Hand-over note: survey operator, site visit

The customer inspects pipelines and coastlines from remote sites. They need an unmanned single-rotor petrol helicopter drone that two people can unload from a van and fly the same hour. They expect to take 40 a year.

**Given**
- Rotor 2.6 m across; their landing decks are cleared for that size.
- Engine: the air-cooled 125 cc four-stroke they already service, 7 kW at 7,500 rpm, with starter-generator.
- Payload 4 kg under the belly, on four M5 screws at the corners of a 60 mm square. It needs 22 V and a CAN bus, and must hold at 2.5 g.

**Targets**
- Dry mass 27 kg; take-off mass no more than 40 kg.
- Three hours in the air with the full payload.
- Stowed without removing the blades: within 3.0 m long, 1.2 m wide and 1.0 m high.
- A level touchdown at 1 m/s must leave nothing bent.
- Heading good to 3 degrees at any power setting, or the survey lines drift.
- If the engine stops in flight, the operator must still be able to steer it down.
- It works outdoors, and field crews change wearing parts with hand tools.

**Our side**
We have the usual light-aircraft shop and suppliers: machining, sheet and tube work, welding, casting, forging, gear cutting, heat treatment, plastics moulding and forming, printing, plating, paint and electronics assembly. Stock composite tube and sheet can be bought. Nobody on our list lays up composite mouldings.

**Design reasoning**

## What the flight asks for

At 40 kg the rotor lifts 392 N. The air through a 2.6 m disc then moves at about 5.5 m/s, so ideal hover power is 392 × 5.5 = 2.2 kW. I allow 4 kW at the engine for blade drag, tail, belt and generator. At 0.4 kg of petrol per kWh that burns 1.6 kg an hour, or 4.8 kg in three hours.

The mass budget leaves 40 − 27 − 4 = 9 kg for fuel, about 12 litres. The aircraft comes out at 29 kg dry, which leaves 7 kg, so the tank holds 8 litres, or 6 kg: a quarter more than three hours need.

For touchdown I estimate 11 mm of give in the gear. It acts as a spring, so the force peaks at 2 × 20 J / 0.011 m = 3.6 kN, plus weight: 4.0 kN, or 1 kN a foot.

## From 7,500 rpm to a slow rotor

A ratio of 6 gives 1,250 rpm and a tip speed of 170 m/s. The crank stands upright, parallel to the mast, so no bevel gears are needed.

A single belt stage loses. With a 32-tooth engine pulley at 5 mm pitch, the mast pulley needs 192 teeth and is 306 mm across; the side frames stand 210 mm apart. I split the ratio: a 25 mm belt from 32 to 48 teeth, then module 1.5 gears of 22 and 88 teeth in a closed case with an oil bath.

A centrifugal clutch lets the engine start unloaded. A freewheel in the layshaft pulley lets the rotor overrun a dead engine.

Allowing for losses, 51 N m reaches the mast. At its weakest section, the 6 mm cross hole in a 15 mm shaft, that is 51,000 / 438 mm³ = 116 MPa. The mast is 42CrMo4, hardened, tempered and ground.

## Holding the nose straight

The tail motor sits 1,582 mm behind the mast, so full torque needs 51 / 1.582 = 32 N. A shaft through the boom would tie tail speed to rotor speed, so it would also need a variable-pitch tail rotor and a bevel box. I fit a 1,000 W outrunner with a fixed 508 mm propeller and steer by speed. It has about 49 N at its top speed. The propeller disc clears the main rotor's circle by 1,582 − 1,300 − 254 = 28 mm.

The price is current: I allow 31 A steady and 45 A at peak. The generator controller gives 36 A and an 8 Ah battery covers the peaks. The battery also keeps the servos alive when the engine stops, and the tail too unless the engine's fuse has blown.

## Two blades on one spindle

At 1,300 rpm a blade of about 0.44 kg, with its centre of mass at 0.58 m, pulls 0.44 × 0.58 × 136² = 4.7 kN. With separately hinged blades the hub would carry each pull. On one teetering spindle the two pulls cancel, and the hub sees mainly 640 N of lift and the torque. The M6 bolt in each spindle end is the most highly stressed link in pull: 4,700 / 20.1 = 234 MPa.

The head teeters 7.3 degrees each way between rubber dampers; full cyclic asks for 6.6. Each blade hangs on one M6 bolt and folds 120 degrees either way.

A solid aluminium blade would weigh about 1.3 kg, with its mass too far aft. I mill root, spar and leading edge from one 7075 bar, then bond two 0.2 mm skins over a foam core behind it.

## Three servos for pitch

If lift acts 5 mm off the pitch axis, each blade asks 320 × 0.005 = 1.6 N m. That is 52 N at the 30.5 mm pitch arm, or 105 N for both. One servo carrying all of it on its 18 mm horn needs 1.9 N m; it is rated at 2 and stalls at 6. Shared by all three, the load is 0.63 N m each.

## Frame, boom and legs

Two 3 mm side frames of 7075 are laser cut and screwed to milled decks and ten sawn beams. The lower deck's bearing seats and dowel holes are cut in one set-up, which keeps the shafts parallel.

The boom is 55 × 1.5 mm aluminium tube in two lengths, stayed by two struts. Its saddles are thinned to a 6 mm waist, whose give is meant to keep the first vertical mode below the rotor's 20.8 Hz; by how much is still to be worked out.

The legs are stock glass-epoxy tube, 22 × 2.5 mm. It is much less stiff than aluminium, so the gear gives more on touchdown.

## What 40 a year means for making it

Most pieces are milled, turned or cut flat, with jigs for cross holes. Gears are hobbed and case-hardened. Only large hollow shapes and blade parts get tools: the pod halves are vacuum-formed ASA with 2.5 degrees of draft, the tank is rotationally moulded polyethylene, and the blade skins and core are pressed and foamed. Small brackets that carry little are sintered nylon.

Engine, servos, bearings, belt, freewheel, tail motor, controllers and aerials are bought.

## Leads near a compass

The compass sits on the boom, 49 mm above the tail's supply leads. Laid straight, 5.2 mm apart, they would make 2×10⁻⁷ × 31 × 0.0052 / 0.049² = 13 µT there, against a level Earth field of about 20. I twist them, 40 mm to a turn, and bed them in silicone under the compass.

Combs keep leads and the fuel hose off the belt and gears. The silencer wears an insulating blanket.

## Building and servicing

The reduction is built between its decks first. The engine then comes up from below, and a pilot bearing in the clutch bell centres it before its screws are tightened. Beams, tank and second side frame follow, then legs, head, boom, electrics and shell. The pod opens with three latches and two screws a side. To change the belt, the head, the swashplate, the mast tower, the upper deck and the belt bridge come off. A pressed seat in the tower would call for a bearing puller; this one is a sliding 28 H7, so the tower lifts off and the mast's upper bearing stays on the mast.

## Check against the brief

- **Rotor 2.6 m:** met.
- **Engine:** met, their 125 cc four-stroke with starter-generator.
- **Two people, flying within the hour:** to be timed; dry, each lifts about 14.5 kg.
- **Payload:** mounting met, four M5 on a 60 mm square with 22 V and CAN. The plate is designed for 100 N; 4 kg at 2.5 g is 98 N. Beside its window it sees 50 N × 50 mm / 72 mm³ = 35 MPa; 6061-T6 yields at 240. Proof load to be tested.
- **Dry mass 27 kg:** missed. I estimate 29.0 kg. Would the customer accept that, since 40 kg at take-off still leaves fuel for three hours?
- **Take-off 40 kg:** not shown until the first aircraft is weighed. With the payload aboard, 7.0 kg is left for fuel. The tank is only 122 mm high and holds, with the header tank, 8.1 litres or 6.1 kg: 29.0 + 4 + 6.1 = 39.1 kg brimful. A 13-litre tank would make it 43 kg. If the first aircraft weighs over 29.9 kg dry, it takes off with the tank part full.
- **Three hours:** to be tested. 6.1 / 1.6 gives about 3.8 hours.
- **Stowed size:** met. 2.64 m long with the tail propeller in any position, about 0.84 m wide, 0.89 m high. With the rotor turned crosswise, both blades fold aft above the boom; we supply a padded rest for their tips in the van.
- **Touchdown at 1 m/s:** missed, for want of margin. The cross beam between the rear braces is then near its yield, and from about 1.25 m/s I expect the braces' eyes to give, so both are inspected after a hard landing. That beam and the eyes have to become stronger together: a thicker beam gives less, so the landing force rises and has to be worked out again, and the touchdown then tested.
- **Heading within 3 degrees:** to be tested. I estimate under 2; the speed controller's own field is not counted. It has to be added before release; if the total passes 3, the compass moves forward.
- **Steering with a dead engine:** not shown. Freewheel and battery keep rotor, servos and tail running, but with no engine torque the propeller must also reverse to turn the nose both ways, and its controller is not specified for that; it needs one that reverses. The engine's 3 A fuse also feeds the tail's switch, so the tail needs its own. Both changes come before the flight test.
- **Outdoor use and hand tools:** servos are sealed and most exposed aluminium is anodised or painted; weathering to be tested. Blades, links, skids and belt come off with hand tools. Pressed bearings and bushes need a bench press, so we supply head, swashplate and reduction as spares with theirs pressed in, and the crew changes these whole.
- **40 a year:** the processes suit it; not costed.

Three weak spots remain. The boom's sideways mode comes near 20.5 Hz when the aircraft is light, almost the rotor's speed, so the first boom is tap-tested light and laden. The clear gap that the boom needs from that speed is missed: the struts' band has to move forward, which lowers this mode and the vertical one; how far, and what it adds to the boom's stress, has to be worked out. This move, the stronger beam and eyes, and the tail's reversing controller and own fuse are not in the model below yet, and it is not released without them. The head has no coning hinge, so lift also bends blade roots and spindle; that bending, and fatigue at the mast's cross hole and in the spindle bolts, must be worked out and the strain measured before free flight. The belt is of a high-power grade, but its rating has still to be confirmed by its maker.

design.py (build123d, millimetres) builds the pieces and their assembly, and ends with product, the parts list, where each made piece names the folder of its shop programs. Its other words: bodies: what moves as one, the first standing still; joins: how the copies of a body hold; joints: a tree, each at 0 in the pose drawn; stops: copies that meet at the end of a range; loops: pins that close a linkage; couples: gears, screws, belts and cables; cables: drawn only; order: each copy with the way it comes from, and how far; show: about six seconds of the product at work; bends: pressed aside as the other moves; carries: the load of its use; yearly: how many are made in a year; spec: the ratings, loads, sizes and flows of such a product; drives: what moves each axis; tools: tool points with their payload; balances: it walks, flies, swims or balances; tolerances: datums, sizes and fits that matter, by piece. Part 1 of 4:

FILE: design.py
"""Petrol helicopter drone with a 2.6 m rotor and an electric tail. Nose toward -x, left side toward -y, mast on the z axis."""
import functools
import math
from bisect import bisect
from itertools import accumulate

from build123d import *


# ---------------------------------------------------------------- sizes: shell
SHELL_WALL, SHELL_DRAFT, SEAM = 2, 2.5, 0.4
POD = [  # x, half width, belly, crown, height of the widest line
    (-648, 30, 465, 479, 472), (-645, 54, 457, 491, 472), (-638, 70, 447, 508, 472), (-622, 83, 430, 534, 474), (-590, 100, 402, 570, 478),
    (-530, 124, 364, 615, 485), (-440, 150, 324, 655, 492), (-320, 165, 295, 681, 500), (-170, 165, 287, 696, 505), (0, 160, 289, 696, 510),
    (140, 152, 295, 681, 515), (250, 135, 315, 661, 520), (320, 99, 373, 633, 530), (360, 48, 443, 598, 540), (374, 28, 470, 584, 544)]
BELLY_FLAT = 288.3
POD_END = 360  # trimmed here, round the boom
CROWN_FULLNESS, BELLY_FULLNESS = 2.5, 4.2
BLISTER = [(-455, -157, 483), (-448, -156, 458), (-345, -149, 476), (-512, -100, 530), (-478, -100, 405), (-310, -100, 500), (-310, -100, 440)]  # corners under the rounding
BLISTER_ROUND, BLISTER_BLEND = 12, 14
DIMPLE_D, DIMPLE_FLOOR, DIMPLE_RIM = 11, 3, 5
VENT_X, VENT_Z, VENT_SIZE = -294, 596, (116, 100)  # exhaust opening; the same on the right lets the air in
MAST_HOLE = [(-112, 0), (28, -72), (64, 0), (28, 72)]  # a kite with round corners, in a low coaming
COAMING_Z, COAMING_RIM, COAMING_LEAN, COAMING_ROUND, COAMING_BLEND = 700.5, 4, 25, 3, 3.5
LEG_SLOTS = [(-287, 58, 484, 362), (249, 68, 448, 402)]  # x, width, top, z to which it is cut from below; they run on to the seam
REAR_OPENING = [(283, -125), (322, -92), (344, -45), (344, 30)]  # the rear slot runs on aft, past the strut's eye; a hand reaches the main switch and the valves through it
HATCH = (140, 110)  # belly opening under the payload plate
POSTS = [(-204, 457, 159), (180, 436, 140)]  # x, z, y of the dimple's floor
LAMP_X, LAMP_Z, LAMP_Y, LAMP_SIZE = -157, 402, 159, (60, 28)
LATCH_X, LATCH_PITCH, LATCH_SINK, LATCH_SLOPE = (-606, -300, 140), 58, 2.5, 3
PITOT_Z, PITOT_D, PITOT_RISE, PITOT_TIP, PITOT_PORTS = 474, 10, 6, -800, 28
NOSE_EYE_Y, NOSE_EYE_Z, NOSE_EYE_D = 44, 473, 22

# ---------------------------------------------------------------- sizes: blades
ROTOR_D, BLADE_LENGTH, BLADE_BOLT_X, BLADE_ROOT, ROOT_W, ROOT_END = 2600, 1230, 95, 12.5, 29, 126
BLADE_CHORD, BLADE_THICK, BLADE_TWIST, BLADE_WIDEST_X = (76, 38), (12.5, 4.5), 10, 200
BLADE_SKIN, SKIN_LAP, SKIN_GAP, SPAR_ROUND = 0.2, 4, 0.8, 6
SKIN_BREAK = 0.2  # bevel round the outer face of each skin: no step for a hand or for peel; the glue line blunts the trailing edge
SKIN_EDGE = [(132, -30), (200, 2), (290, 9.6), (1272, 5), (1272, -90), (132, -90)]  # where the skins meet the spar, seen from above
CORE_EDGE = [(160, 20), (1280, 20), (1280, -22), (200, -44), (160, -26)]
PROP_D, PROP_HUB = 508, 8.5

# ---------------------------------------------------------------- sizes: rotor head, from the hub's centre
HUB_Z, AZIMUTH = 832, -1.3
HUB_D, HUB_HALF, HUB_BORE, HUB_BLOCK, STEM_END, STEM_FLATS, HUB_BOLT_Z = 28, 25, 20, 15, -38, 25, -28
HUB_BOLT, HUB_SLIT, SLIT_TOP = 6, 1.2, -18
MAST_D, MAST_TOP = 15, -13.5
SPINDLE_D, SPINDLE_BARREL, SPINDLE_NOSE, SPINDLE_STEP, SPINDLE_END, TEETER_PIN, TEETER_BUSH = 15, 17.6, 12, 49.5, 63, 8, (10, 6)
DAMPER, DAMPER_X, DAMPER_SQUEEZE, TEETER_STOP = (24, 14.5, 7), 8, 0.5, (17, 12)
NEEDLES, NEEDLE_RING, GRIP_SEAT, SHIM = (21, 15, 12), 12.5, 20.97, 1  # bearing HK1512, 21 R6
GRIP_D, GRIP_THREAD, CAP_X, ARM_X, GRIP_X, THRUST_X, FORK_X, FORK_FLAT = 34, 30, 27.5, 30, 33, 40.5, 68, 13
CAP_NOTCHES, NOTCH, LOCK_X, LOCK_Y, TONGUE = 18, (3.2, 16), 28.4, 25.1, (5, 4, 16)
ARM_Y, ARM_BALL_Z = (20, 26), -8
RING_Z, RING_PIVOT, FOLLOWER_ARM, FOLLOWER_FORK, FOLLOWER_LINK, PIVOT_PIN = -43, 17, 18, 37.6, 56, 3
BALL_D, BALL_STAND, BALL_TOP, ROD_END, LINK_ROD, JAM_NUT = 6.5, 4.5, 4.5, 16, 72, 2.4
SWASH_Z, UPPER_FLAT, LOWER_FLAT, SCISSOR_BALL, SCISSOR_PIVOT = 735, 20.5, 41, 37, (-62, 682)
SWASH_SEAT, BALL_SEAT = 41.98, 25.98  # 42 N7 for the thin bearing, 26 N7 for the GE15
SERVO_ANGLES, SERVO_Z, SERVO_SEAT, HORN, HORN_T = (0, 120, 240), 647, 67, 18, 5
SERVO_CASE, SERVO_AXIS, SERVO_EARS, MOUNT_T, MOUNT_FEET = (54, 26), 13, (62, 14), 8, 82

# ---------------------------------------------------------------- sizes: drive, 6 to 1 from the engine to the mast
MODULE, GEAR_TEETH, PINION_TEETH, BACKLASH = 1.5, 88, 22, 0.1
BELT_PITCH, BELT_W, PULLEY_TEETH, BELT_SPAN = 5, 25, (32, 48, 30), 217.1  # engine, layshaft, idler
LAY_X = -MODULE * (GEAR_TEETH + PINION_TEETH) / 2
CRANK_X = LAY_X - BELT_SPAN
LOWER_DECK_Z, UPPER_DECK_Z, DECK_T, DECK_ARMS, BRIDGE_ARMS = 542, 620, 10, (-345, -190, -45, 105), (-345, -125)
SEAT_D, FLOATING_SEAT_D, SHAFT_D, SEAT_H, SEAT_LIP = 27.98, 28, 15.01, 7, 24  # bearing 6902: 28 P7, 28 H7, 15 k6
END_CAP, CAP_BOSS = (28, 4), (35, 3)  # seat 28 H8, in a boss under the deck
GEAR_Z, GEAR_W, GEAR_HUB_TOP, GEAR_KEY, PULLEY_Z, PULLEY_H = 555, 14, 590, (573, 32), 580, 31
CASE_GAP, CASE_WALL, CASE_ROOF, CASE_SCREWS, CASE_DOWELS, DOWEL = 2, 2.5, 572.5, (22, 68, 112, 146), (45, 233), (4, 12)
DOWEL_SEAT, DOWEL_SLIP = 3.98, 4.03  # tight in the deck, free in the cover
SEAL, SEAL_Z, NECK_Z, NECK_D, OIL_PLUG, PILLAR_X, PILLAR_D, SPIGOT = (35, 28, 4), 574.5, 582, 38, (52, -60, 580), (-345, -135), 14, (10, 4)
TOWER_TOP, TOWER_D, TOWER_SCREWS = 692, 34, 22.5
IDLER_X, IDLER_Y, IDLER_TRAVEL, PINNED_HUB = DECK_ARMS[1], 31.7, (8, 36), 28  # a belt of 640 is tight with the idler here
BELL_D, BELL_Z, BELL_WEB, BELL_PIN_Z, PILOT = 76, 500, 521, 535, (8, 22, 7)  # bearing 608
LINING_D, SHOE_Z, SHOE_H, SHOE_GAP, SHOE_ARM, SHOE_ANGLES, CRANK_KEY = (70, 67), 501, 12, 0.3, 4, (25, 130, 172), (494, 32)
FAN_D, FAN_Z, FAN_H, FAN_VANES, KEY = 120, 476, 22, 9, 5
PLATE_Z, PLATE_T, PLATE_R, MOUNT_X, MOUNT_Y, LUG_Z = 462, 10, 81, 54, 60, 435
CYLINDER_Z, PORT_X, PORT_Y, PORT_SCREWS = 414, -145, 38, 42
SHROUD_R, SHROUD_TOP, SHROUD_WALL, SHROUD_EARS, DUCT = 68.5, 502, 1.5, 75, (-176, 48)
SILENCER_Y, SILENCER_Z, SILENCER_D, SILENCER_X, OUTLET_X, BLANKET = -70, 587, 56, (-405, -240), -277, 4
SENSOR_BOSS, SENSOR_LENGTH = 80, 28

# ---------------------------------------------------------------- sizes: frame
FRAME_Y, FRAME_T = 105, 3
FRAME_BREAK = 0.3  # chamfer on every cut edge of the side frames
FRAME_OUTLINE = [(-482, 500), (-482, 545), (-362, 634), (122, 634), (256, 602), (281, 560), (281, 450), (269, 337), (235, 337), (195, 333), (150, 318), (-215, 318), (-262, 329), (-316, 329), (-372, 452)]
FRAME_WINDOWS = [[(-333, 556), (-205, 556), (-205, 616), (-333, 616)], [(-176, 560), (-60, 560), (-60, 612), (-176, 612)], [(-30, 560), (90, 560), (90, 612), (-30, 612)],
                 [(-176, 350), (-176, 524), (-62, 524)], [(-150, 342), (-12, 524), (-12, 342)], [(12, 342), (12, 524), (132, 342)], [(44, 524), (160, 524), (160, 350)],
                 [(-452, 532), (-360, 598), (-360, 532)], [(-352, 484), (-215, 484), (-215, 532), (-352, 532)], [(-250, 345), (-250, 445), (-216, 445), (-216, 335)],
                 [(120, 545), (120, 578), (250, 578), (250, 545)], [(184, 348), (198, 416), (216, 416), (232, 348)]]
BEAM, BEAM_HOLES = 12, (30, 80)
TANK, TANK_X, TANK_Z, TANK_WALL, TANK_ROUND, FILLER = (366, 202, 122), -7, 334, 3, 20, (135, 0, 30, 22)
STRAP_Y, STRAP, VALVE_AT = 55, (20, 1.5), (13, 7)
BELLY_BEAMS, NOSE_BEAMS, TRAY_BEAMS, NOSE_TRAY_Z, TRAY_Z, TRAY_T = (-80, 80), (-410, -472), (135, 245), 520, 596, 3
BOARD, BOARD_X, BOARD_HOLES, BOARD_STAND = (72, 120, 1.6), 160, (62, 110), 6
BATTERY, BATTERY_LUG, FUSE_AT, FUSE, FUSE_SCREWS = (87, 150, 45), (6, 14), (216, 452), (24, 40, 14), (-13, 13)
HEADER, MAIN_SWITCH, CLUNK_D, CLUNK_X = (40, 90), (38, 32), 20, -140
PAYLOAD_HOLES, PAYLOAD_SOCKET = 30, (56, (20, 20, 14))
COMB_X, COMB_Y, COMB_Z, COMB_T, COMB_SCREWS = DECK_ARMS[1:3], 69, (553, 619), 8, (558, 578)
COMB_SLOTS = [(78, 568, 7), (92, 588, 4), (76, 603, 8), (90, 610, 7)]  # y, z, width
SWITCH_AT, AIR_DATA = (-290, 372), (-583, (20, 26, 12))
SOCKETS = {"stop switch": -44, "left lamp": -32, "rotor speed": 0, "right lamp": 14, "engine": 33}  # y along the board's front edge
LEFT_SOCKETS = {"fuel pump": -6, "payload": 12}  # x along its left edge
PEG_D, PEG_IN, PEG_PAIRS = 3, 3.7, {"engine": (-2.35, 2.35), "payload": (-2.35, 2.35)}  # these are Micro-Fit sockets; the four-pole ones have two pegs
POWER_SOCKETS = {"generator": -18, "tail": 0, "battery": 18}  # x along its right edge
UPRIGHT_SOCKETS = {"servo 1": (-10, -16), "servo 2": (-10, 2), "servo 3": (-10, -34), "autopilot": (29, -10)}

# ---------------------------------------------------------------- sizes: landing gear
TRACK, SKID_D, SKID_WALL, SKID_HALF, SKID_TIP, SKID_RISE, SKID_BEND = 410, 14, 2.5, 428, 100, 38, 56
LEG_D, LEG_WALL, LEG_SEAT, FITTING_D, TEE_TOP, TEE_FLOOR, TEE_SCREWS = 22, 2.5, 32, 28, 48, 18, (-24, 31)  # glass-epoxy tube
LEGS = {"front": (-340, -285, 170, 406), "rear": (340, 250, 153, 376)}  # x at the skid; x, y and z of the socket's mouth
SOCKET_FOOT, SOCKET_SCREWS, RIVET_AT, TEE_RIVET, SOCKET_POCKET = (22, 62), (31, 53), (7.5, 19.5), 9, (46, 20, 16, 8)
COLLAR_AT, COLLAR_H, COLLAR_EYE, COLLAR_LUG = 125, 12, 23, 7
BRACE_D, EYE_T, BRACE_TOPS = 8, 4, {"front": (80, 339), "rear": (30, 349)}  # y and z of the upper eye

# ---------------------------------------------------------------- sizes: boom and tail
BOOM_Z, BOOM_D, BOOM_WALL, BOOM_START, BOOM_JOINT, BOOM_END = 540, 55, 1.5, 186, 450, 1508
SADDLE_X, SADDLE_T, SADDLE_BOTTOM, CAP_SCREWS = (195, 270), 12, 500, 36
SADDLE_WAIST = 6  # its give keeps the boom's first bending mode below the rotor's speed
BAND_D, BAND_W, JOINT_RINGS, TIE_R = 63, 14, (411, 489), 38
BOND = 0.2  # glue line on raw tube, which is masked from the paint there
STRUT_X, STRUT_D, STRUT_FIN, STRUT_FIN_R, STRUT_EYE, STRUT_RIVET = 918, 12, 43, 41, 14, 9
PUCK_X, PUCK, PUCK_Z, SLEEVE_X, SLEEVE = (824, 1460), (52, 18), 575, 1358, (73, 70)
TAIL_CLAMP_X, PYLON_Y, PYLON_T, PYLON_SCREWS, PYLON_SINK = (1424, 1496), 34, 16, 16, 6
PYLON_FOOT, PYLON_Z, TAIL_AT, TAIL_MOTOR, PROP_ANGLE = (1415, 1516), (514, 582), (1582, 637), (48, 14, 22), 41
ESC_AT, ESC, LEAD_BUSH = (1459, 553), (46, 36, 10), (12, 14, 9, 20)
PAIR_X, PAIR_Y, PAIR_Z, PAIR_BEND = (360, 1420), 4, 522, 28  # the tail's twisted supply pair lies on the boom's floor, then rises to the grommet
PAIR_R, PAIR_LAY, PAIR_TURNS, PAIR_LAST_LAY = 2.6, 40, 26, 65  # each core's radius about the pair's axis; the last turn is longer, round the bend
GUARD_D, GUARD_BEND, GUARD_SEAT = 8, 22, 14
GUARD = [(1437, 528), (1437, 498), (1618, 288), (1655, 322), (1508, 492), (1508, 528)]

# ---------------------------------------------------------------- features used throughout
UP, DOWN = (Align.CENTER, Align.CENTER, Align.MIN), (Align.CENTER, Align.CENTER, Align.MAX)
CLEAR = {3: 3.4, 4: 4.5, 5: 5.5, 6: 6.6}
PITCH = {3: 0.5, 4: 0.7, 5: 0.8, 6: 1, 8: 1.25}
X, Y, Z = Vector(1, 0, 0), Vector(0, 1, 0), Vector(0, 0, 1)


def at(point, out=Z, x=None):
    """A place whose z axis points out of the work."""
    out = Vector(out).normalized()
    x = Vector(x) if x is not None else (X if abs(out.X) < 0.9 else Y)
    return Plane(point, x_dir=x - out * x.dot(out), z_dir=out).location


def bore(mouth, d, depth):
    """A plain hole in the piece being built."""
    add(Solid.make_cylinder(d / 2, depth, Plane(mouth * Pos(0, 0, -depth))), mode=Mode.SUBTRACT)


PITOT = at((POD[0][0], 0, PITOT_Z), Vector(-1, 0, math.tan(math.radians(PITOT_RISE))), Y)


def tapped(mouth, d, depth):
    """A blind thread, with its core hole running on below it."""
    bore(mouth, d, depth)
    bore(mouth, d - PITCH[d], depth + 2.5 * PITCH[d])


def seat(mouth, d, depth):
    """A close bore with a lead-in."""
    bore(mouth, d, depth)
    add(Solid.make_cone(d / 2, d / 2 + 0.4, 0.4, Plane(mouth * Pos(0, 0, -0.4))), mode=Mode.SUBTRACT)


def rod(a, b, d):
    """A round bar from a to b, added to the piece being built."""
    add(Solid.make_cylinder(d / 2, (Vector(b) - Vector(a)).length, Plane(a, z_dir=Vector(b) - Vector(a))))


def block(xs, ys, zs, mode=Mode.ADD):
    add(Solid.make_box(xs[1] - xs[0], ys[1] - ys[0], zs[1] - zs[0], Plane((xs[0], ys[0], zs[0]))), mode=mode)


def outline(corners, radius=0, plane=Plane.XY):
    """A flat figure with rounded corners."""
    turn = sum(a[0] * b[1] - a[1] * b[0] for a, b in zip(corners, [*corners[1:], corners[0]]))
    face = Face(Wire.make_polygon([(u, v, 0) for u, v in corners[::1 if turn > 0 else -1]]))
    return plane * (face.fillet_2d(radius, face.vertices()) if radius else face)


def rectangle(xs, half):
    return [(xs[0], -half), (xs[1], -half), (xs[1], half), (xs[0], half)]


def spun(profile, axis=Axis.Z, mode=Mode.ADD):
    """Turns a profile of (radius, height) about z, or about x."""
    revolve(outline(profile, plane=Plane.XZ if axis == Axis.Z else Plane.YX), axis, mode=mode)


def hollows(sketch):
    """The inside corners of a figure in its own plane."""
    face, steps = sketch.faces()[0], [Vector(math.cos(k * math.pi / 12 + 0.1), math.sin(k * math.pi / 12 + 0.1)) * 0.05 for k in range(24)]
    return [v for v in sketch.vertices() if sum(face.is_inside(Vector(v) + s) for s in steps) > 13]


def tube(outer, inner, length):
    with BuildPart() as piece:
        spun([(inner / 2, 0), (outer / 2, 0), (outer / 2, length), (inner / 2, length)])
    return piece.part


def polar(r, degrees, z=0):
    return Vector(r * math.cos(math.radians(degrees)), r * math.sin(math.radians(degrees)), z)


def spot(place, x=0, y=0, z=0):
    return (place * Pos(x, y, z)).position


def way(place, x=0, y=0, z=1):
    return spot(place, x, y, z) - place.position


def teeth(count):
    """The outline of an involute spur gear with a tooth on +x."""
    pitch, pressure = MODULE * count / 2, math.radians(20)
    base, root, tip = pitch * math.cos(pressure), pitch - 1.25 * MODULE, pitch + MODULE
    involute = lambda r: math.tan(a := math.acos(min(base / r, 1))) - a
    half = lambda r: math.degrees((math.pi * MODULE / 2 - BACKLASH) / (2 * pitch) + involute(pitch) - involute(r))
    radii, edges = (root, pitch - 0.3 * MODULE, tip), []
    for k in range(count):
        a = k * 360 / count
        rise, fall = ([polar(r, a + s * half(r)) for r in radii] for s in (-1, 1))
        edges += [Edge.make_three_point_arc(*rise), Edge.make_line(rise[2], fall[2]), Edge.make_three_point_arc(*fall[::-1]),
                  Edge.make_line(fall[0], polar(root, a + 360 / count - half(root)))]
    return Face(Wire(edges))


# ---------------------------------------------------------------- standard parts
def make_cap_screw(d, length):  # ISO 4762
    head, key = {3: (5.5, 2.5), 4: (7, 3), 5: (8.5, 4), 6: (10, 5)}[d]
    with BuildPart() as screw:
        spun([(0, -length), (d * 0.4, -length), (d / 2, d * 0.1 - length), (d / 2, 0), (head / 2, 0), (head / 2, d * 0.9), (head / 2 - d * 0.1, d), (0, d)])
        with BuildSketch(Plane.XY.offset(d)):
            RegularPolygon(key / 2, 6, major_radius=False)
        extrude(amount=-d / 2, mode=Mode.SUBTRACT)
    return screw.part


def make_button_screw(d, length):  # ISO 7380
    head, key, high = *{3: (5.7, 2), 4: (7.6, 2.5), 5: (9.5, 3), 6: (10.5, 4)}[d], d * 0.55
    with BuildPart() as screw:
        spun([(0, -length), (d * 0.4, -length), (d / 2, d * 0.1 - length), (d / 2, 0), (head / 2, 0), (head / 2, high * 0.2), (head * 0.41, high * 0.65), (head * 0.26, high), (0, high)])
        with BuildSketch(Plane.XY.offset(high)):
            RegularPolygon(key / 2, 6, major_radius=False)
        extrude(amount=-high * 0.6, mode=Mode.SUBTRACT)
    return screw.part


def make_shoulder_screw(d, length):  # ISO 7379
    with BuildPart() as screw:
        spun([(0, -length - 9.5), (2.1, -length - 9.5), (2.5, -length - 9.1), (2.5, -length), (d / 2 - 0.01, -length), (d / 2 - 0.01, 0), (5, 0), (5, 4), (4.5, 4.5), (0, 4.5)])
        with BuildSketch(Plane.XY.offset(4.5)):
            RegularPolygon(1.5, 6, major_radius=False)
        extrude(amount=-2.4, mode=Mode.SUBTRACT)
    return screw.part


def make_set_screw(d, length):  # ISO 4026
    with BuildPart() as screw:
        spun([(0, -length), (d * 0.38, -length), (d / 2, d * 0.12 - length), (d / 2, 0), (0, 0)])
        with BuildSketch():
            RegularPolygon(d / 4, 6, major_radius=False)
        extrude(amount=-d * 0.6, mode=Mode.SUBTRACT)
    return screw.part


def make_lock_nut(d):  # ISO 7040
    flats, body, high = {5: (8, 4.7, 6.2), 6: (10, 5.2, 7)}[d]
    with BuildPart() as nut:
        with BuildSketch():
            RegularPolygon(flats / 2, 6, major_radius=False)
        extrude(amount=body)
        Cylinder(flats * 0.46, high, align=UP)
        bore(Pos(0, 0, high), d, high)
    return nut.part


def make_pin(d, length):  # ISO 8734
    with BuildPart() as pin:
        Cylinder(d / 2, length, align=UP)
        chamfer(pin.edges().filter_by(GeomType.CIRCLE), d / 10)
    return pin.part


def make_spring_pin(d, length):  # ISO 8752, as it sits in its hole
    with BuildPart() as pin:
        spun([(d * 0.3, 0), (d * 0.4, 0), (d / 2, d / 5), (d / 2, length - d / 5), (d * 0.4, length), (d * 0.3, length)])
        block((0, d), (-0.3, 0.3), (0, length), Mode.SUBTRACT)
    return pin.part


def make_tapping_screw():  # ISO 7049, 2.9 x 9.5
    with BuildPart() as screw:
        spun([(0, -9.5), (0.3, -9.5), (1.45, -7.2), (1.45, 0), (2.75, 0), (2.75, 1.4), (1.8, 2.4), (0, 2.4)])
        for turn in (0, 90):
            with Locations(Pos(0, 0, 2.4) * Rot(0, 0, turn)):
                Box(3, 0.6, 1.5, align=DOWN, mode=Mode.SUBTRACT)
    return screw.part


def make_nut(flats, d, high):
    with BuildPart() as nut:
        with BuildSketch():
            RegularPolygon(flats / 2, 6, major_radius=False)
            Circle(d / 2, mode=Mode.SUBTRACT)
        extrude(amount=high)
    return nut.part


def make_threaded_rod(length):
    with BuildPart() as stud:
        Cylinder(1.5, length, align=DOWN)
    return stud.part


def make_rivet(grip):
    with BuildPart() as rivet:
        spun([(0, 1.5), (1.5, 1.2), (2.6, 0), (1.5, 0), (1.5, -grip), (2.6, -grip), (1.5, -grip - 1.2), (0, -grip - 1.5)])
    return rivet.part


def make_key(length):  # DIN 6885 A
    with BuildPart() as key:
        with BuildSketch(Plane.YZ.offset(MAST_D / 2 - 3)):
            SlotOverall(length, KEY, rotation=90)
        extrude(amount=KEY)
    return key.part


def make_rings(inner, outer, width):
    parting, ridge, rings = (inner + (outer - inner) * 0.32) / 2, min(width / 5, inner / 11), []
    for r, gap in ((inner / 2, 0), (outer / 2, 0.05)):
        with BuildPart() as ring:
            spun([(r, 0), (parting + gap, 0), (parting + gap, width * 0.3), (parting + gap + ridge, width / 2), (parting + gap, width * 0.7), (parting + gap, width), (r, width)])
        rings.append(ring.part)
    return rings


def make_rod_end():
    with BuildPart() as end:
        Cylinder(4.75, 3)
        spun([(0, 4), (1.4, 4), (2.75, 7), (2.75, ROD_END), (1.5, ROD_END), (1.5, 7), (0, 7)], Axis.X)
        Sphere(BALL_D / 2 + 0.02, mode=Mode.SUBTRACT)
    return end.part


def make_rod_end_ball():  # a neck on each side lets the eye lean 25 degrees
    with BuildPart() as ball:
        Sphere(BALL_D / 2)
        rod((0, 0, -BALL_STAND), (0, 0, BALL_TOP), 4)
        Cylinder(1.53, 12, mode=Mode.SUBTRACT)
    return ball.part


THRUST_BALL_BEARING_BORE = 15  # bore of the shaft washer
THRUST_BALL_BEARING_OD = 28  # outside diameter of the housing washer
THRUST_BALL_BEARING_H = 9  # height
THRUST_BALL_BEARING_HB = 16  # bore of the housing washer, clear of the shaft
THRUST_BALL_BEARING_R = 0.3  # smallest corner radius of the washers
THRUST_BALL_BEARING_BALL = 4.762  # ball diameter
THRUST_BALL_BEARING_N = 12  # balls


def thrust_ball_bearing_helper(bore, outside):
    with BuildPart() as washer:
        Cylinder(outside / 2, (THRUST_BALL_BEARING_H - 0.55 * THRUST_BALL_BEARING_BALL) / 2, align=(Align.CENTER, Align.CENTER, Align.MIN))
        Cylinder(bore / 2, THRUST_BALL_BEARING_H, mode=Mode.SUBTRACT)
        fillet(washer.edges().filter_by(GeomType.CIRCLE).group_by(Axis.Z)[0], THRUST_BALL_BEARING_R)
        with Locations((0, 0, THRUST_BALL_BEARING_H / 2 + 0.02 * THRUST_BALL_BEARING_BALL - 0.02)):
            Torus((THRUST_BALL_BEARING_BORE + THRUST_BALL_BEARING_OD) / 4, 0.52 * THRUST_BALL_BEARING_BALL, mode=Mode.SUBTRACT)  # the groove that the balls run in
    return washer.part


def make_thrust_ball_bearing_housing_washer():
    return thrust_ball_bearing_helper(THRUST_BALL_BEARING_HB, THRUST_BALL_BEARING_OD)


def make_thrust_ball_bearing_balls():
    with BuildPart() as balls:
        Cylinder((THRUST_BALL_BEARING_BORE + THRUST_BALL_BEARING_OD) / 4 + 0.58 * THRUST_BALL_BEARING_BALL, 0.35 * THRUST_BALL_BEARING_BALL)  # the cage
        Cylinder((THRUST_BALL_BEARING_BORE + THRUST_BALL_BEARING_OD) / 4 - 0.58 * THRUST_BALL_BEARING_BALL, THRUST_BALL_BEARING_H, mode=Mode.SUBTRACT)
        with PolarLocations((THRUST_BALL_BEARING_BORE + THRUST_BALL_BEARING_OD) / 4, THRUST_BALL_BEARING_N):
            Sphere(THRUST_BALL_BEARING_BALL / 2)
    return Pos(0, 0, THRUST_BALL_BEARING_H / 2) * balls.part


def make_thrust_ball_bearing_shaft_washer():
    return Location((0, 0, THRUST_BALL_BEARING_H), (180, 0, 0)) * thrust_ball_bearing_helper(THRUST_BALL_BEARING_BORE, THRUST_BALL_BEARING_OD - 0.2)


EXTERNAL_CIRCLIP_T = 1  # ring thickness
EXTERNAL_CIRCLIP_LUG = 3.6  # height of the lugs, across the ring
EXTERNAL_CIRCLIP_B = 2.2  # ring's width opposite the gap
EXTERNAL_CIRCLIP_HOLE = 1.7  # plier holes
EXTERNAL_CIRCLIP_WIDE = 3.4  # width of a lug, along the ring
EXTERNAL_CIRCLIP_GROOVE = 14.3  # groove diameter
EXTERNAL_CIRCLIP_GAP = 3.3  # gap between the lugs, fitted


def make_external_circlip_ring():  # DIN 471
    inner = EXTERNAL_CIRCLIP_GROOVE / 2  # it sits on the groove's floor
    across = EXTERNAL_CIRCLIP_GAP / 2 + EXTERNAL_CIRCLIP_WIDE / 2  # from the middle to a plier hole
    with BuildPart() as ring:
        with BuildSketch() as flat:
            with Locations((0, 0.2 * EXTERNAL_CIRCLIP_B)):
                Circle(inner + 0.8 * EXTERNAL_CIRCLIP_B)  # off centre: the ring thins towards its lugs
            with Locations((-across, -0.6 * inner), (across, -0.6 * inner)):
                Rectangle(EXTERNAL_CIRCLIP_WIDE, inner + EXTERNAL_CIRCLIP_LUG, align=(Align.CENTER, Align.MAX))
            Circle(inner + EXTERNAL_CIRCLIP_LUG, mode=Mode.INTERSECT)
            Circle(inner, mode=Mode.SUBTRACT)
            Rectangle(EXTERNAL_CIRCLIP_GAP, inner + 2 * EXTERNAL_CIRCLIP_LUG, align=(Align.CENTER, Align.MAX), mode=Mode.SUBTRACT)
            fillet(flat.vertices(), 0.15 * EXTERNAL_CIRCLIP_B)
            down = math.sqrt((inner + EXTERNAL_CIRCLIP_LUG - EXTERNAL_CIRCLIP_HOLE) ** 2 - across**2)
            with Locations((-across, -down), (across, -down)):
                Circle(EXTERNAL_CIRCLIP_HOLE / 2, mode=Mode.SUBTRACT)  # for the pliers
        extrude(amount=EXTERNAL_CIRCLIP_T)
    return ring.part


BLIND_RIVET_D = 4  # body diameter
BLIND_RIVET_GRIP = 5.75  # socket and leg are 5.5 thick together; drawn at the middle of its grip
BLIND_RIVET_HEAD = 8.4  # head diameter
BLIND_RIVET_RIM = 0.59  # thickness of the head's rim, over the sheet
BLIND_RIVET_CROWN = 1.7  # height of the head over the sheet
BLIND_RIVET_SINK = 0.0  # depth of the 120 degree countersink, 0 for a dome head
BLIND_RIVET_BULB = 5.8  # diameter of the set blind end
BLIND_RIVET_MANDREL = 2.45  # mandrel diameter


def make_blind_rivet_body():
    bore, back = BLIND_RIVET_MANDREL / 2, -BLIND_RIVET_GRIP
    with BuildPart() as body:
        with BuildSketch(Plane.XZ):
            with BuildLine():
                Polyline((BLIND_RIVET_HEAD / 2, BLIND_RIVET_RIM), (BLIND_RIVET_HEAD / 2, 0), (BLIND_RIVET_D / 2, -BLIND_RIVET_SINK), (BLIND_RIVET_D / 2, back))
                Spline((BLIND_RIVET_D / 2, back), (BLIND_RIVET_BULB / 2, back - 0.4 * BLIND_RIVET_D), (0.54 * BLIND_RIVET_D, back - BLIND_RIVET_D), tangents=((1, 0), (-0.2, -1)))  # swollen by the mandrel
                Polyline((0.54 * BLIND_RIVET_D, back - BLIND_RIVET_D), (bore, back - BLIND_RIVET_D), (bore, BLIND_RIVET_CROWN))
                ThreePointArc((bore, BLIND_RIVET_CROWN), (0.32 * BLIND_RIVET_HEAD, BLIND_RIVET_RIM + 0.72 * (BLIND_RIVET_CROWN - BLIND_RIVET_RIM)), (BLIND_RIVET_HEAD / 2, BLIND_RIVET_RIM))
            make_face()
        revolve(axis=Axis.Z)
    return body.part


def make_blind_rivet_mandrel():
    top, tail = 0.3 * BLIND_RIVET_CROWN, -BLIND_RIVET_GRIP - BLIND_RIVET_D
    with BuildPart() as mandrel:
        with Locations((0, 0, (top + tail) / 2)):
            Cylinder(BLIND_RIVET_MANDREL / 2, top - tail)  # broken off inside the head
        with Locations((0, 0, tail - 0.2 * BLIND_RIVET_D)):
            Cylinder(0.46 * BLIND_RIVET_D, 0.4 * BLIND_RIVET_D)
        fillet(mandrel.edges().group_by(Axis.Z)[0], 0.25 * BLIND_RIVET_D)
    return mandrel.part


def make_flanged_bush(inner, outer, length, flange):
    with BuildPart() as bush:
        spun([(inner / 2, 1 - length), (outer / 2 - 0.3, 1 - length), (outer / 2 - 0.03, 1.8 - length), (outer / 2 - 0.03, 0), (flange / 2, 0), (flange / 2, 1), (inner / 2 + 0.3, 1), (inner / 2, 0.7)])
    return bush.part


def make_blind_nut():  # self-clinching M5 with a closed end
    with BuildPart() as nut:
        spun([(2.5, -0.9), (3.2, -0.9), (3.2, 0), (4.35, 0), (4.35, 3), (3.2, 3), (3.2, 10), (0, 10), (0, 8), (2.5, 8)])
    return nut.part


# ---------------------------------------------------------------- shell
def through(rows, count):
    """Rows at even steps, on curves that pass through the given ones and never overshoot them."""
    steps = [math.hypot(b[0] - a[0], max(abs(v - u) for u, v in zip(a[1:], b[1:]))) ** 0.6 for a, b in zip(rows, rows[1:])]
    rates = [[(v - u) / h for u, v in zip(a, b)] for a, b, h in zip(rows, rows[1:], steps)]
    slopes = [rates[0], *([2 * p * q / (p + q) if p * q > 0 else 0 for p, q in zip(a, b)] for a, b in zip(rates, rates[1:])), rates[-1]]
    out = []
    for i in range(count):
        s, k = i * sum(steps) / (count - 1), 0
        while k < len(steps) - 1 and s > steps[k]:
            s, k = s - steps[k], k + 1
        t, h = s / steps[k], steps[k]
        out.append([(1 + 2 * t) * (1 - t) ** 2 * a + t * (1 - t) ** 2 * h * p + t * t * (3 - 2 * t) * b + t * t * (t - 1) * h * q
                    for a, b, p, q in zip(rows[k], rows[k + 1], slopes[k], slopes[k + 1])])
    return out


def pod_section(x, half, belly, crown, widest):
    """Points from the crown's seam round the left flank to the belly's seam."""
    points, lean = [], math.tan(math.radians(SHELL_DRAFT))
    for high, power in ((crown - widest, CROWN_FULLNESS), (belly - widest, BELLY_FULLNESS)):
        power = 2 + (power - 2) * min(1, abs(high) / 70)
        quarter = []
        for k in range(201):
            out, up = math.sin(k * math.pi / 400) ** (2 / power), abs(math.cos(k * math.pi / 400)) ** (2 / power) * (k < 200)
            quarter.append(Vector(x, -half * out, widest + math.copysign((abs(high) - lean * half * out) * up, high)))
        run = [0, *accumulate((b - a).length for a, b in zip(quarter, quarter[1:]))]
        spots = [(bisect(run, s := run[-1] * k / 9) - 1, s) for k in range(1, 9)]
        points.append([quarter[0], *(quarter[i] + (quarter[i + 1] - quarter[i]) * ((s - run[i]) / (run[i + 1] - run[i])) for i, s in spots), quarter[-1]])
    return points[0] + points[1][-2::-1]


@functools.cache
def pod_net():
    return [pod_section(*row) for row in through(POD, 37)]


@functools.cache
def pod_loft(wall):
    """The left half of the pod; with a wall, the room inside it, open at the seam and at the boom."""
    net, rows = pod_net(), []
    closed = lambda points: Wire([Edge.make_spline(points, parameters=list(range(len(points)))), Edge.make_line(points[-1], points[0])])
    for i, row in enumerate(net):
        before, after, points = net[max(i - 1, 0)], net[min(i + 1, len(net) - 1)], []
        for j, p in enumerate(row):
            inward = (row[min(j + 1, len(row) - 1)] - row[max(j - 1, 0)]).cross(after[j] - before[j]).normalized()
            inward *= math.copysign(1, inward.dot(Vector(-150, 0, 490) - p))
            points.append(p + inward * wall)
        if wall:
            points[0].Y = points[-1].Y = 0.5
        rows.append(points)
    if not wall:
        return Solid.make_loft([closed(points) for points in rows])
    nose = [Vector(POD[0][0] + wall, p.Y, p.Z) for p in rows[0]]
    tail = [b + (b - a) * ((POD[-1][0] + 0.5 - b.X) / (b.X - a.X)) for a, b in zip(*rows[-2:])]
    return Solid.make_loft([closed(points) for points in (nose, *rows[2:-1], tail)])


def latch_seat(x):
    """The plane of a latch's seat on the crown: x along the seam, z outward."""
    crown = [row[0] for row in pod_net()]
    a, b = next((a, b) for a, b in zip(crown, crown[1:]) if b.X > x)
    along = (b - a).normalized()
    out = Vector(-along.Z, 0, along.X)
    return Plane(a + along * ((x - a.X) / along.X) - out * LATCH_SINK, x_dir=along, z_dir=out).location


def flank(x, z, y):
    """A plane on the left flank that looks outward."""
    return Plane((x, -y, z), x_dir=(1, 0, 0), z_dir=(0, -1, 0))


def coaming(wall):
    lean = math.radians(COAMING_LEAN)
    with BuildPart() as collar:
        for rise in (-50, 2):
            with BuildSketch(Plane.XY.offset(COAMING_Z + rise)):
                add(outline(MAST_HOLE, 8.5))
                offset(amount=COAMING_RIM - rise * math.tan(lean) - wall / math.cos(lean))
        loft()
        split(bisect_by=Plane(Pos(0, 0, COAMING_Z - wall) * Rot(1.5, 0, 0)), keep=Keep.BOTTOM)
        fillet(collar.faces().sort_by(Axis.Z)[-1].edges(), COAMING_ROUND - wall)
        split(bisect_by=Plane.XZ.offset(-wall / 4))
    return collar.part


def blister(wall):
    with BuildPart() as cheek:
        ConvexPolyhedron(BLISTER, align=Align.NONE)
        offset(amount=BLISTER_ROUND - wall)
    return cheek.part


def dimple(floor, size, wall):
    with BuildPart() as dish:
        for rise in (0, 16):
            with BuildSketch(floor.offset(rise)):
                Ellipse(*(s / 2 + 1.5 + wall * 0.36 + rise * 1.2 for s in size))
        loft()
        fillet(dish.edges().sort_by(Axis.Y)[-1], DIMPLE_FLOOR + wall)
    return dish.part


@functools.cache
def pod_half(wall=0):
    """The left half with its blister, dimples and seats, before it is trimmed."""
    with BuildPart() as pod:
        add(pod_loft(wall))
        split(bisect_by=Plane.XY.offset(BELLY_FLAT + wall))
        add(coaming(wall))
        fillet([edge for edge in pod.edges(Select.NEW) if edge.center().Y < -0.1], COAMING_BLEND + wall)
        add(blister(wall))
        fillet(pod.edges(Select.NEW), BLISTER_BLEND + wall)
        for x, z, y, size in [*((*post, (DIMPLE_D, DIMPLE_D)) for post in POSTS), (LAMP_X, LAMP_Z, LAMP_Y, LAMP_SIZE)]:
            add(dimple(flank(x, z, y - wall), size, wall), mode=Mode.SUBTRACT)
            fillet(pod.edges(Select.NEW), DIMPLE_RIM - wall)
        for x in LATCH_X:
            for rise in (0, 10):
                with BuildSketch(Plane(latch_seat(x) * Rot(LATCH_SLOPE, 0, 0) * Pos(0, -25, rise - wall))):
                    Trapezoid(27 + wall * 0.4 + rise * 5, 70, 86, rotation=180)
            loft(mode=Mode.SUBTRACT)
    return pod.part


def shell_openings():
    """What the router takes out: the figure at which each cut ends, and the way out from it."""
    box = lambda x, width, a, b, plane: outline([(x - width / 2, a), (x + width / 2, a), (x + width / 2, b), (x - width / 2, b)], 12, plane)
    cuts = [(flank(VENT_X, VENT_Z, 108) * Face(Wire(Edge.make_ellipse(VENT_SIZE[0] / 2, VENT_SIZE[1] / 2))), -Y),
            (outline(MAST_HOLE, 8.5, Plane.XY.offset(COAMING_Z - 10)), Z), (box(0, HATCH[0], -HATCH[1] / 2, HATCH[1] / 2, Plane.XY.offset(308)), -Z)]
    for x, width, top, z in LEG_SLOTS:
        under = box(x, width, -200, 30, Plane.XY.offset(z)) if x < 0 else outline([(x - width / 2, 30), (x - width / 2, -150), (x + width / 2 - 20, -150), *REAR_OPENING], 12, Plane.XY.offset(z))
        cuts += [(box(x, width, z - 45, top, flank(0, 0, 100)), -Y), (under, -Z)]
    return cuts


def shell_holes():
    """Drilled holes of the left half: mouth, diameter, depth."""
    return [*((flank(x, z, y + 1).location, 4.5, 5) for x, z, y in POSTS), (flank(LAMP_X, LAMP_Z, LAMP_Y + 1).location, 10.5, 5),
            *((latch_seat(x) * Rot(LATCH_SLOPE, 0, 0) * Pos(0, -LATCH_PITCH / 2, 1), 3.1, 5) for x in LATCH_X),
            (Plane((POD[0][0] - 1, -NOSE_EYE_Y, NOSE_EYE_Z), z_dir=(-1, 0, 0)).location, NOSE_EYE_D, 16),
            (PITOT * Pos(0, 0, 2), PITOT_D + 2, 8)]


@functools.cache
def make_left_shell():
    with BuildPart() as shell:
        add(pod_half())
        add(pod_half(SHELL_WALL), mode=Mode.SUBTRACT)
        block((POD_END, 400), (-100, 10), (400, 650), Mode.SUBTRACT)
        block((-700, 400), (-SEAM / 2, 10), (250, 750), Mode.SUBTRACT)
        for figure, out in shell_openings():
            extrude(figure, 110, out, mode=Mode.SUBTRACT)
        for mouth, d, depth in shell_holes():
            bore(mouth, d, depth)
    return shell.part


def make_right_shell():
    with BuildPart() as shell:
        add(make_left_shell())
        mirror(about=Plane.XZ, mode=Mode.REPLACE)
    return shell.part


# ---------------------------------------------------------------- blades
def aerofoil(x, chord, thick, pitch, camber=0):
    """Upper and lower side of a section, three edges each; the quarter chord lies on the x axis and the nose toward +y."""
    def point(u, side):
        half = 5 * thick * (0.2969 * math.sqrt(u) - 0.126 * u - 0.3516 * u ** 2 + 0.2843 * u ** 3 - 0.1036 * u ** 4) + 0.3 * u
        return Vector(x, chord * (0.25 - u), side * half + 4 * camber * chord * u * (1 - u)).rotate(Axis.X, pitch)
    spans = [(0, 0.003, 0.012, 0.03, 0.07), (0.07, 0.12, 0.2, 0.35, 0.55), (0.55, 0.7, 0.85, 1)]
    return [[Edge.make_spline([point(u, side) for u in span]) for span in spans] for side in (1, -1)]


def slab(x, width, thick):
    """The same six edges for a flat section with bevelled sides."""
    corners = [(width / 2, 0), (width / 2 - 1, thick / 2), (1 - width / 2, thick / 2), (-width / 2, 0.3)]
    sides = [[Vector(x, y, side * z) for y, z in corners] for side in (1, -1)]
    return [[Edge.make_line(a, b) for a, b in zip(side, side[1:])] for side in sides]


TAPER_END = ROTOR_D / 2 - 18


def blade_sections():
    return [slab(ROOT_END, ROOT_W, BLADE_ROOT), aerofoil(BLADE_WIDEST_X, BLADE_CHORD[0], BLADE_THICK[0], BLADE_TWIST),
            aerofoil(TAPER_END, BLADE_CHORD[1], BLADE_THICK[1], 0), aerofoil(ROTOR_D / 2 - 6, 31, 3.8, 0), aerofoil(ROTOR_D / 2, 15, 2, 0)]


def lofted(sections):
    return Solid.make_loft([Wire([*top, Edge.make_line(top[2] @ 1, low[2] @ 1), *low]) for top, low in sections], ruled=True)


def layer(*faces):
    """What lies between two faces of the blade behind its nose; each is (upper 0 or lower 1, how far it is lifted)."""
    wires = []
    for section in blade_sections()[:3]:
        a, b = ([Pos(0, 0, lift) * edge for edge in section[side][1:]] for side, lift in faces)
        wires.append(Wire([*a, Edge.make_line(a[1] @ 1, b[1] @ 1), *b, Edge.make_line(b[0] @ 0, a[0] @ 0)]))
    return Solid.make_loft(wires, ruled=True)


def behind_spar(setback):
    """The room behind the skins' edge, drawn in by so much."""
    with BuildSketch(Plane.XY.offset(-12)) as plan:
        add(outline(SKIN_EDGE, SPAR_ROUND + SKIN_LAP))
        if setback:
            offset(amount=-setback)
    return plan.sketch


def make_blade_skin(side):  # bonded to the spar's rebate, to the core, and to its twin along the trailing edge
    with BuildPart() as skin:
        add(layer((side, 0), (side, BLADE_SKIN * (2 * side - 1))))
        extrude(behind_spar(SKIN_GAP), 24, mode=Mode.INTERSECT)
    return skin.part


def make_blade_core():
    with BuildPart() as core:
        add(layer((0, -BLADE_SKIN), (1, BLADE_SKIN)))
        extrude(behind_spar(SKIN_LAP - 0.04) & outline(CORE_EDGE, plane=Plane.XY.offset(-12)), 24, taper=0.6, mode=Mode.INTERSECT)
    return core.part


# The root's round end lets the blade fold until its flank meets the corner of the fork.
FOLD = round(180 - math.degrees(math.atan2(GRIP_D / 2, BLADE_BOLT_X - FORK_X) + math.asin(ROOT_W / 2 / math.hypot(GRIP_D / 2, BLADE_BOLT_X - FORK_X))) - 0.05, 1)


def make_main_blade():
    heel = ROTOR_D / 2 - BLADE_LENGTH
    with BuildPart() as blade:
        add(lofted([slab(heel - 1, ROOT_W, BLADE_ROOT), *blade_sections()]))
        with BuildSketch(Plane.XY.offset(-12)):
            with Locations((BLADE_BOLT_X, 0)):
                Rectangle(2 * ROOT_W, 2 * ROOT_W, align=(Align.MAX, Align.CENTER))
                Circle(BLADE_BOLT_X - heel, mode=Mode.SUBTRACT)
            add(Pos(0, 0, 12) * behind_spar(SKIN_LAP))
        extrude(amount=24, mode=Mode.SUBTRACT)
        for side, s in enumerate((1, -1)):  # rebates for the skins
            add(layer((side, s), (side, -s * BLADE_SKIN)) & Solid.extrude(behind_spar(0).face(), Z * 24), mode=Mode.SUBTRACT)
        bore(Pos(BLADE_BOLT_X, 0, BLADE_ROOT), 6.1, 2 * BLADE_ROOT)
    return blade.part


def make_tail_propeller():  # 20 x 6 inch; it pushes the tail to the right, against the main rotor's torque
    with BuildPart() as prop:
        for turn in (0, 180):
            rows = [(8, 20, 7, 0), (35, 28, 6, -20), (70, 48, 5, -19), (120, 46, 4, -12), (190, 34, 3, -8), (240, 22, 2, -6), (PROP_D / 2, 11, 1.5, -6)]
            add(lofted([aerofoil(*row, camber=-0.04 * (row[0] > 15)) for row in rows]).moved(Pos(0, 0, 4.5) * Rot(0, 0, turn) * Pos(0, 3, 0)))
        Cylinder(15, PROP_HUB, align=UP)
        for x in (-6, 6):
            bore(Pos(x, 0, 10), 3.2, 10)
        bore(Pos(0, 0, 10), 4.05, 10)
    return prop.part


# ---------------------------------------------------------------- rotor head
DAMPER_SEAT = DAMPER[0] - DAMPER_SQUEEZE
# The head teeters until a sleeve on the spindle meets the mouth of the hub; full cyclic asks for 6.6 degrees.
TEETER = round(math.degrees(math.atan2(DAMPER_SEAT / 2, HUB_HALF - 0.4) - math.asin(TEETER_STOP[0] / 2 / math.hypot(DAMPER_SEAT / 2, HUB_HALF - 0.4))) - 0.05, 1)


def make_hub():  # the fitted bolt through the mast also draws the slit stem shut on it
    with BuildPart() as hub:
        rod((-HUB_HALF, 0, 0), (HUB_HALF, 0, 0), HUB_D)
        with BuildSketch(Plane.YZ):
            Circle(HUB_BLOCK)
            Rectangle(2 * HUB_BLOCK, HUB_BLOCK + 1, align=(Align.CENTER, Align.MAX))
        extrude(amount=HUB_BLOCK, both=True)
        with BuildSketch(Plane.XY.offset(STEM_END)):
            Circle(HUB_D / 2)
            Rectangle(HUB_D, STEM_FLATS, mode=Mode.INTERSECT)
        extrude(amount=-STEM_END - HUB_BLOCK - 1)
        bore(at((HUB_HALF, 0, 0), X), HUB_BORE, 2 * HUB_HALF)
        for s in (1, -1):
            seat(at((s * HUB_HALF, 0, 0), s * X), DAMPER_SEAT, HUB_HALF - DAMPER_X)
        seat(at((0, 0, STEM_END), -Z), MAST_D, MAST_TOP - STEM_END)
        bore(at((0, HUB_BLOCK, 0), Y), TEETER_BUSH[0], 2 * HUB_BLOCK)
        bore(at((0, HUB_BLOCK, HUB_BOLT_Z), Y), HUB_BOLT, 2 * HUB_BLOCK)
        block((-HUB_D, HUB_D), (-HUB_SLIT / 2, HUB_SLIT / 2), (STEM_END, SLIT_TOP), Mode.SUBTRACT)
    return hub.part

def make_spindle():  # one diameter from the dampers to the thrust bearing; the inner needles run on it
    barrel, r, nose, end = SPINDLE_BARREL / 2, SPINDLE_D / 2, SPINDLE_NOSE / 2, SPINDLE_END - 0.2
    half = [(barrel, TEETER_PIN / 2 + 0.5), (r + 0.3, DAMPER_X - 1.5), (r, DAMPER_X), (r, SPINDLE_STEP - 0.3), (r - 0.3, SPINDLE_STEP), (nose, SPINDLE_STEP), (nose, end - 0.4), (nose - 0.4, end), (0, end)]
    with BuildPart() as spindle:
        spun([*((r, -z) for r, z in half[::-1]), *half])
        for s in (1, -1):
            tapped(at((0, 0, s * end), s * Z), 6, 10.4)
        bore(at((0, barrel, 0), Y), TEETER_PIN, SPINDLE_BARREL)
    return spindle.part


TEETER_END = HUB_BLOCK + 0.1


def make_teeter_pin():
    r = TEETER_PIN / 2 - 0.015
    with BuildPart() as pin:
        spun([(0, -TEETER_END), (r - 0.3, -TEETER_END), (r, 0.3 - TEETER_END), (r, TEETER_END - 0.3), (r - 0.3, TEETER_END), (0, TEETER_END)])
        for s in (1, -1):
            tapped(at((0, 0, s * TEETER_END), s * Z), 4, 6)
    return pin.part


def make_grip_cap():  # tightened with a hook spanner to the next notch, which the pitch arm's set screw enters
    r, x, lip = GRIP_THREAD / 2, CAP_X, CAP_X + NEEDLES[2] + 0.2
    with BuildPart() as cap:
        spun([(GRIP_SEAT / 2 + 0.4, x), (GRIP_D / 2, x), (GRIP_D / 2, ARM_X), (r, ARM_X), (r, ARM_X + 1), (r - 0.8, ARM_X + 1), (r - 0.8, GRIP_X), (r, GRIP_X), (r, THRUST_X - 0.8),
              (r - 0.8, THRUST_X), (8.5, THRUST_X), (8.5, lip), (GRIP_SEAT / 2, lip), (GRIP_SEAT / 2, x + 0.4)])
        with BuildSketch(Plane.XY.offset(x)):
            with PolarLocations(NOTCH[1] + 2, CAP_NOTCHES, 90):
                SlotCenterToCenter(4, NOTCH[0])
        extrude(amount=ARM_X - x, mode=Mode.SUBTRACT)
    return cap.part


def make_blade_grip():
    r, end, floor, step = GRIP_D / 2, BLADE_BOLT_X + 11, SPINDLE_END + 3.2, THRUST_X + THRUST_BALL_BEARING_H + 0.5
    room = THRUST_BALL_BEARING_OD / 2 + 0.25
    with BuildPart() as grip:
        spun([(GRIP_THREAD / 2, GRIP_X), (r, GRIP_X), (r, end), (6, end), (6, floor), (9, floor), (9, SPINDLE_END - 0.25), (GRIP_SEAT / 2, SPINDLE_END - 0.25),
              (GRIP_SEAT / 2, step + 0.4), (GRIP_SEAT / 2 + 0.4, step), (room, step), (room, THRUST_X + 2), (GRIP_THREAD / 2, THRUST_X + 2)], Axis.X)
        with BuildSketch():
            with Locations((BLADE_BOLT_X, 0)):
                Circle(10.5)
            add(outline([(GRIP_X, -r - 1), (FORK_X + 4, -r - 1), (BLADE_BOLT_X + 2.6, -10.17), (BLADE_BOLT_X + 2.6, 10.17), (FORK_X + 4, r + 1), (GRIP_X, r + 1)]))
        extrude(amount=r + 1, both=True, mode=Mode.INTERSECT)
        block((FORK_X, end), (-r, r), (-BLADE_ROOT / 2, BLADE_ROOT / 2), Mode.SUBTRACT)
        for zs in ((FORK_FLAT, r), (-r, -FORK_FLAT)):
            block((FORK_X + 8, end), (-r, r), zs, Mode.SUBTRACT)
        extrude(outline(rectangle((GRIP_X - 5, GRIP_X + TONGUE[0] + 2), TONGUE[1] / 2), 1.6, Plane.XY.offset(TONGUE[2])), 5, mode=Mode.SUBTRACT)  # takes the pitch arm's tongue
        bore(Pos(BLADE_BOLT_X, 0, r), 6.1, GRIP_D)
    return grip.part


def make_pitch_arm():
    low, high, r, half = ARM_BALL_Z - 4, ARM_BALL_Z + 4, GRIP_D / 2, TONGUE[1] / 2 - 0.03
    with BuildPart() as arm:
        with BuildSketch(Plane.YZ.offset(ARM_X)):
            Circle(r)
            add(outline([(-7, 15.4), (0, -r), (ARM_Y[1], low), (ARM_Y[1], 4), (half + 1, r + 1), (-half - 1, r + 1)]))
        extrude(amount=GRIP_X - ARM_X)
        block((-5, ARM_X), ARM_Y, (low, high))
        block((LOCK_X - 3.4, ARM_X), ARM_Y, (high, 4))
        block((GRIP_X, GRIP_X + TONGUE[0]), (-half, half), (TONGUE[2] + 0.05, r + 1))
        bore(at((GRIP_X, 0, 0), X), GRIP_THREAD + 0.1, GRIP_X - ARM_X)
        for x, z in ((0, ARM_BALL_Z), (LOCK_X, 0)):
            bore(at((x, ARM_Y[1], z), Y), 3, ARM_Y[1] - ARM_Y[0])
    return arm.part


def make_follower_ring():
    with BuildPart() as ring:
        with BuildSketch() as plan:
            Circle(11.5)
            Rectangle(2 * RING_PIVOT + 8, 8)
            fillet(hollows(plan.sketch_local), 1.6)
        extrude(amount=4, both=True)
        seat(Pos(0, 0, 4), MAST_D, 8)
        for x in (-RING_PIVOT, 0, RING_PIVOT):
            bore(at((x, 12, 0), Y), PIVOT_PIN, 24)
    return ring.part


def make_follower_arm():
    with BuildPart() as arm:
        with BuildSketch():
            add(outline([(-3.5, -7), (FOLLOWER_ARM + 3.5, -7), (FOLLOWER_ARM + 3.5, 7), (-3.5, 7)], 1))
            add(outline([(-9, -4.05), (8.5, -4.05), (8.5, 4.05), (-9, 4.05)], 2.2), mode=Mode.SUBTRACT)
        extrude(amount=3, both=True)
        bore(at((0, 7, 0), Y), PIVOT_PIN + 0.05, 14)
        bore(at((FOLLOWER_ARM, 7, 0), Y), PIVOT_PIN, 14)
    return arm.part


def make_follower_fork():
    with BuildPart() as fork:
        with BuildSketch():
            add(outline([(-3.5, -10), (9, -10), (FOLLOWER_FORK, -3.2), (FOLLOWER_FORK, 3.2), (9, 10), (-3.5, 10)]))
            add(outline([(-9, -7.05), (9, -7.05), (26, -2.9), (26, 2.9), (9, 7.05), (-9, 7.05)], 2.2), mode=Mode.SUBTRACT)
        extrude(amount=3, both=True)
        bore(at((0, 10, 0), Y), PIVOT_PIN + 0.05, 20)
        tapped(at((FOLLOWER_FORK, 0, 0), X), 3, 7)
    return fork.part


def make_swash_ball():  # GE 15, inner ring
    with BuildPart() as ball:
        Sphere(11)
        Cylinder(12, 12, mode=Mode.INTERSECT)
        Cylinder(MAST_D / 2 + 0.02, 12, mode=Mode.SUBTRACT)
    return ball.part


def make_swash_socket():  # GE 15, outer ring
    with BuildPart() as socket:
        Cylinder(13, 9)
        Sphere(11.03, mode=Mode.SUBTRACT)
    return socket.part


def make_upper_swash():
    with BuildPart() as ring:
        spun([(13.4, 10), (19.5, 10), (21, 8.5), (21, -6), (16.7, -6), (16.7, -10), (15.005, -10), (15.005, -17), (14.5, -17), (14.5, -18.6), (15.005, -18.6), (15.005, -20.6), (14.6, -21),
              (12, -21), (12, -4.5), (BALL_SEAT / 2, -4.5), (BALL_SEAT / 2, 9.6)])
        with PolarLocations(UPPER_FLAT + 2, 4):
            Box(4, 20, 24, mode=Mode.SUBTRACT)
        for a in range(0, 360, 90):
            bore(at(polar(UPPER_FLAT, a), polar(1, a)), 3, 8)
    return ring.part


def make_lower_swash():
    with BuildPart() as ring:
        spun([(19, -19.5), (24.5, -19.5), (24.5, -15.5), (42, -5), (42, 4), (33, 4), (33, -3.5), (28.5, -7), (21.4, -7), (SWASH_SEAT / 2, -7.4),
              (SWASH_SEAT / 2, -8.4), (21.6, -8.4), (21.6, -10), (SWASH_SEAT / 2, -10), (SWASH_SEAT / 2, -17), (19, -17)])
        with BuildSketch() as plan:
            Circle(24.5)
            with PolarLocations(LOWER_FLAT / 2, len(SERVO_ANGLES)):
                Rectangle(LOWER_FLAT, 9)
            add(outline([(-45, BALL_STAND), (0, BALL_STAND), (0, BALL_STAND + 7), (-45, BALL_STAND + 7)]))
            fillet(hollows(plan.sketch_local), 4.2)
        extrude(amount=25, both=True, mode=Mode.INTERSECT)
        for a in SERVO_ANGLES:
            bore(at(polar(LOWER_FLAT, a), polar(1, a)), 3, 9)
        bore(at((-SCISSOR_BALL, BALL_STAND + 7, 0), Y), 3, 7)
    return ring.part


def make_snap_ring(outer, inner, gap):  # without lugs
    with BuildPart() as clip:
        add(tube(outer, inner, 1.5))
        block((0, outer), (-gap / 2, gap / 2), (0, 1.5), Mode.SUBTRACT)
    return clip.part


POST_SCREWS = (-52, -38)


def make_scissor_post():
    x, z, foot = *SCISSOR_PIVOT, UPPER_DECK_Z + DECK_T
    with BuildPart() as post:
        with BuildSketch(Plane.XZ):
            add(outline([(x + 4, foot), (x + 30, foot), (x + 30, foot + 14), (x + 3.6, z + 1.7), (x - 4, z)]))
            with Locations((x, z)):
                Circle(4)
            with Locations((x + 12, foot + 24)):
                Circle(4.5, mode=Mode.SUBTRACT)
        extrude(amount=4, both=True)
        bore(at((x, 4, z), Y), PIVOT_PIN, 8)
        for u in POST_SCREWS:
            tapped(at((u, 0, foot), -Z), 4, 8)
    return post.part


# A servo's frame: z is its output's axis, the ears' undersides lie on z = 0, y is up and the horn points along +x.
SERVO_MID = SERVO_CASE[0] / 2 - SERVO_AXIS
SERVO_HOLES = [(SERVO_MID + i * SERVO_EARS[0] / 2, j * SERVO_EARS[1] / 2) for i in (1, -1) for j in (1, -1)]
HORN_Z = SERVO_SEAT - LOWER_FLAT - 2 * BALL_STAND - HORN_T
MOUNT_FOOT = UPPER_DECK_Z + DECK_T - SERVO_Z


def make_servo_case():
    with BuildPart() as case:
        with BuildSketch(Plane.XY.offset(-30)):
            with Locations((SERVO_MID, 0)):
                RectangleRounded(*SERVO_CASE, 3)
        extrude(amount=40)
        with Locations((SERVO_MID, 0)):
            Box(SERVO_EARS[0] + 8, SERVO_CASE[1] - 2, 3, align=UP)
        Cylinder(7, HORN_Z - 0.3, align=UP)
        bore(Pos(0, 0, HORN_Z), 8.1, 8)
        for x, y in SERVO_HOLES:
            bore(Pos(x, y, 3), CLEAR[3], 3)
    return case.part


def make_servo_output():  # spline with 25 teeth, and its clamping horn
    with BuildPart() as output:
        rod((0, 0, HORN_Z - 7.9), (0, 0, HORN_Z), 8)
        with BuildSketch(Plane.XY.offset(HORN_Z)):
            Circle(7)
            with Locations((HORN, 0)):
                Circle(4)
            add(outline([(1.2, -6.89), (HORN + 0.7, -3.93), (HORN + 0.7, 3.93), (1.2, 6.89)]))
        extrude(amount=HORN_T)
        rod((0, 0, HORN_Z), (0, 0, HORN_Z + HORN_T + 1.5), 6)
        bore(Pos(HORN, 0, HORN_Z + HORN_T), 3, HORN_T)
    return output.part
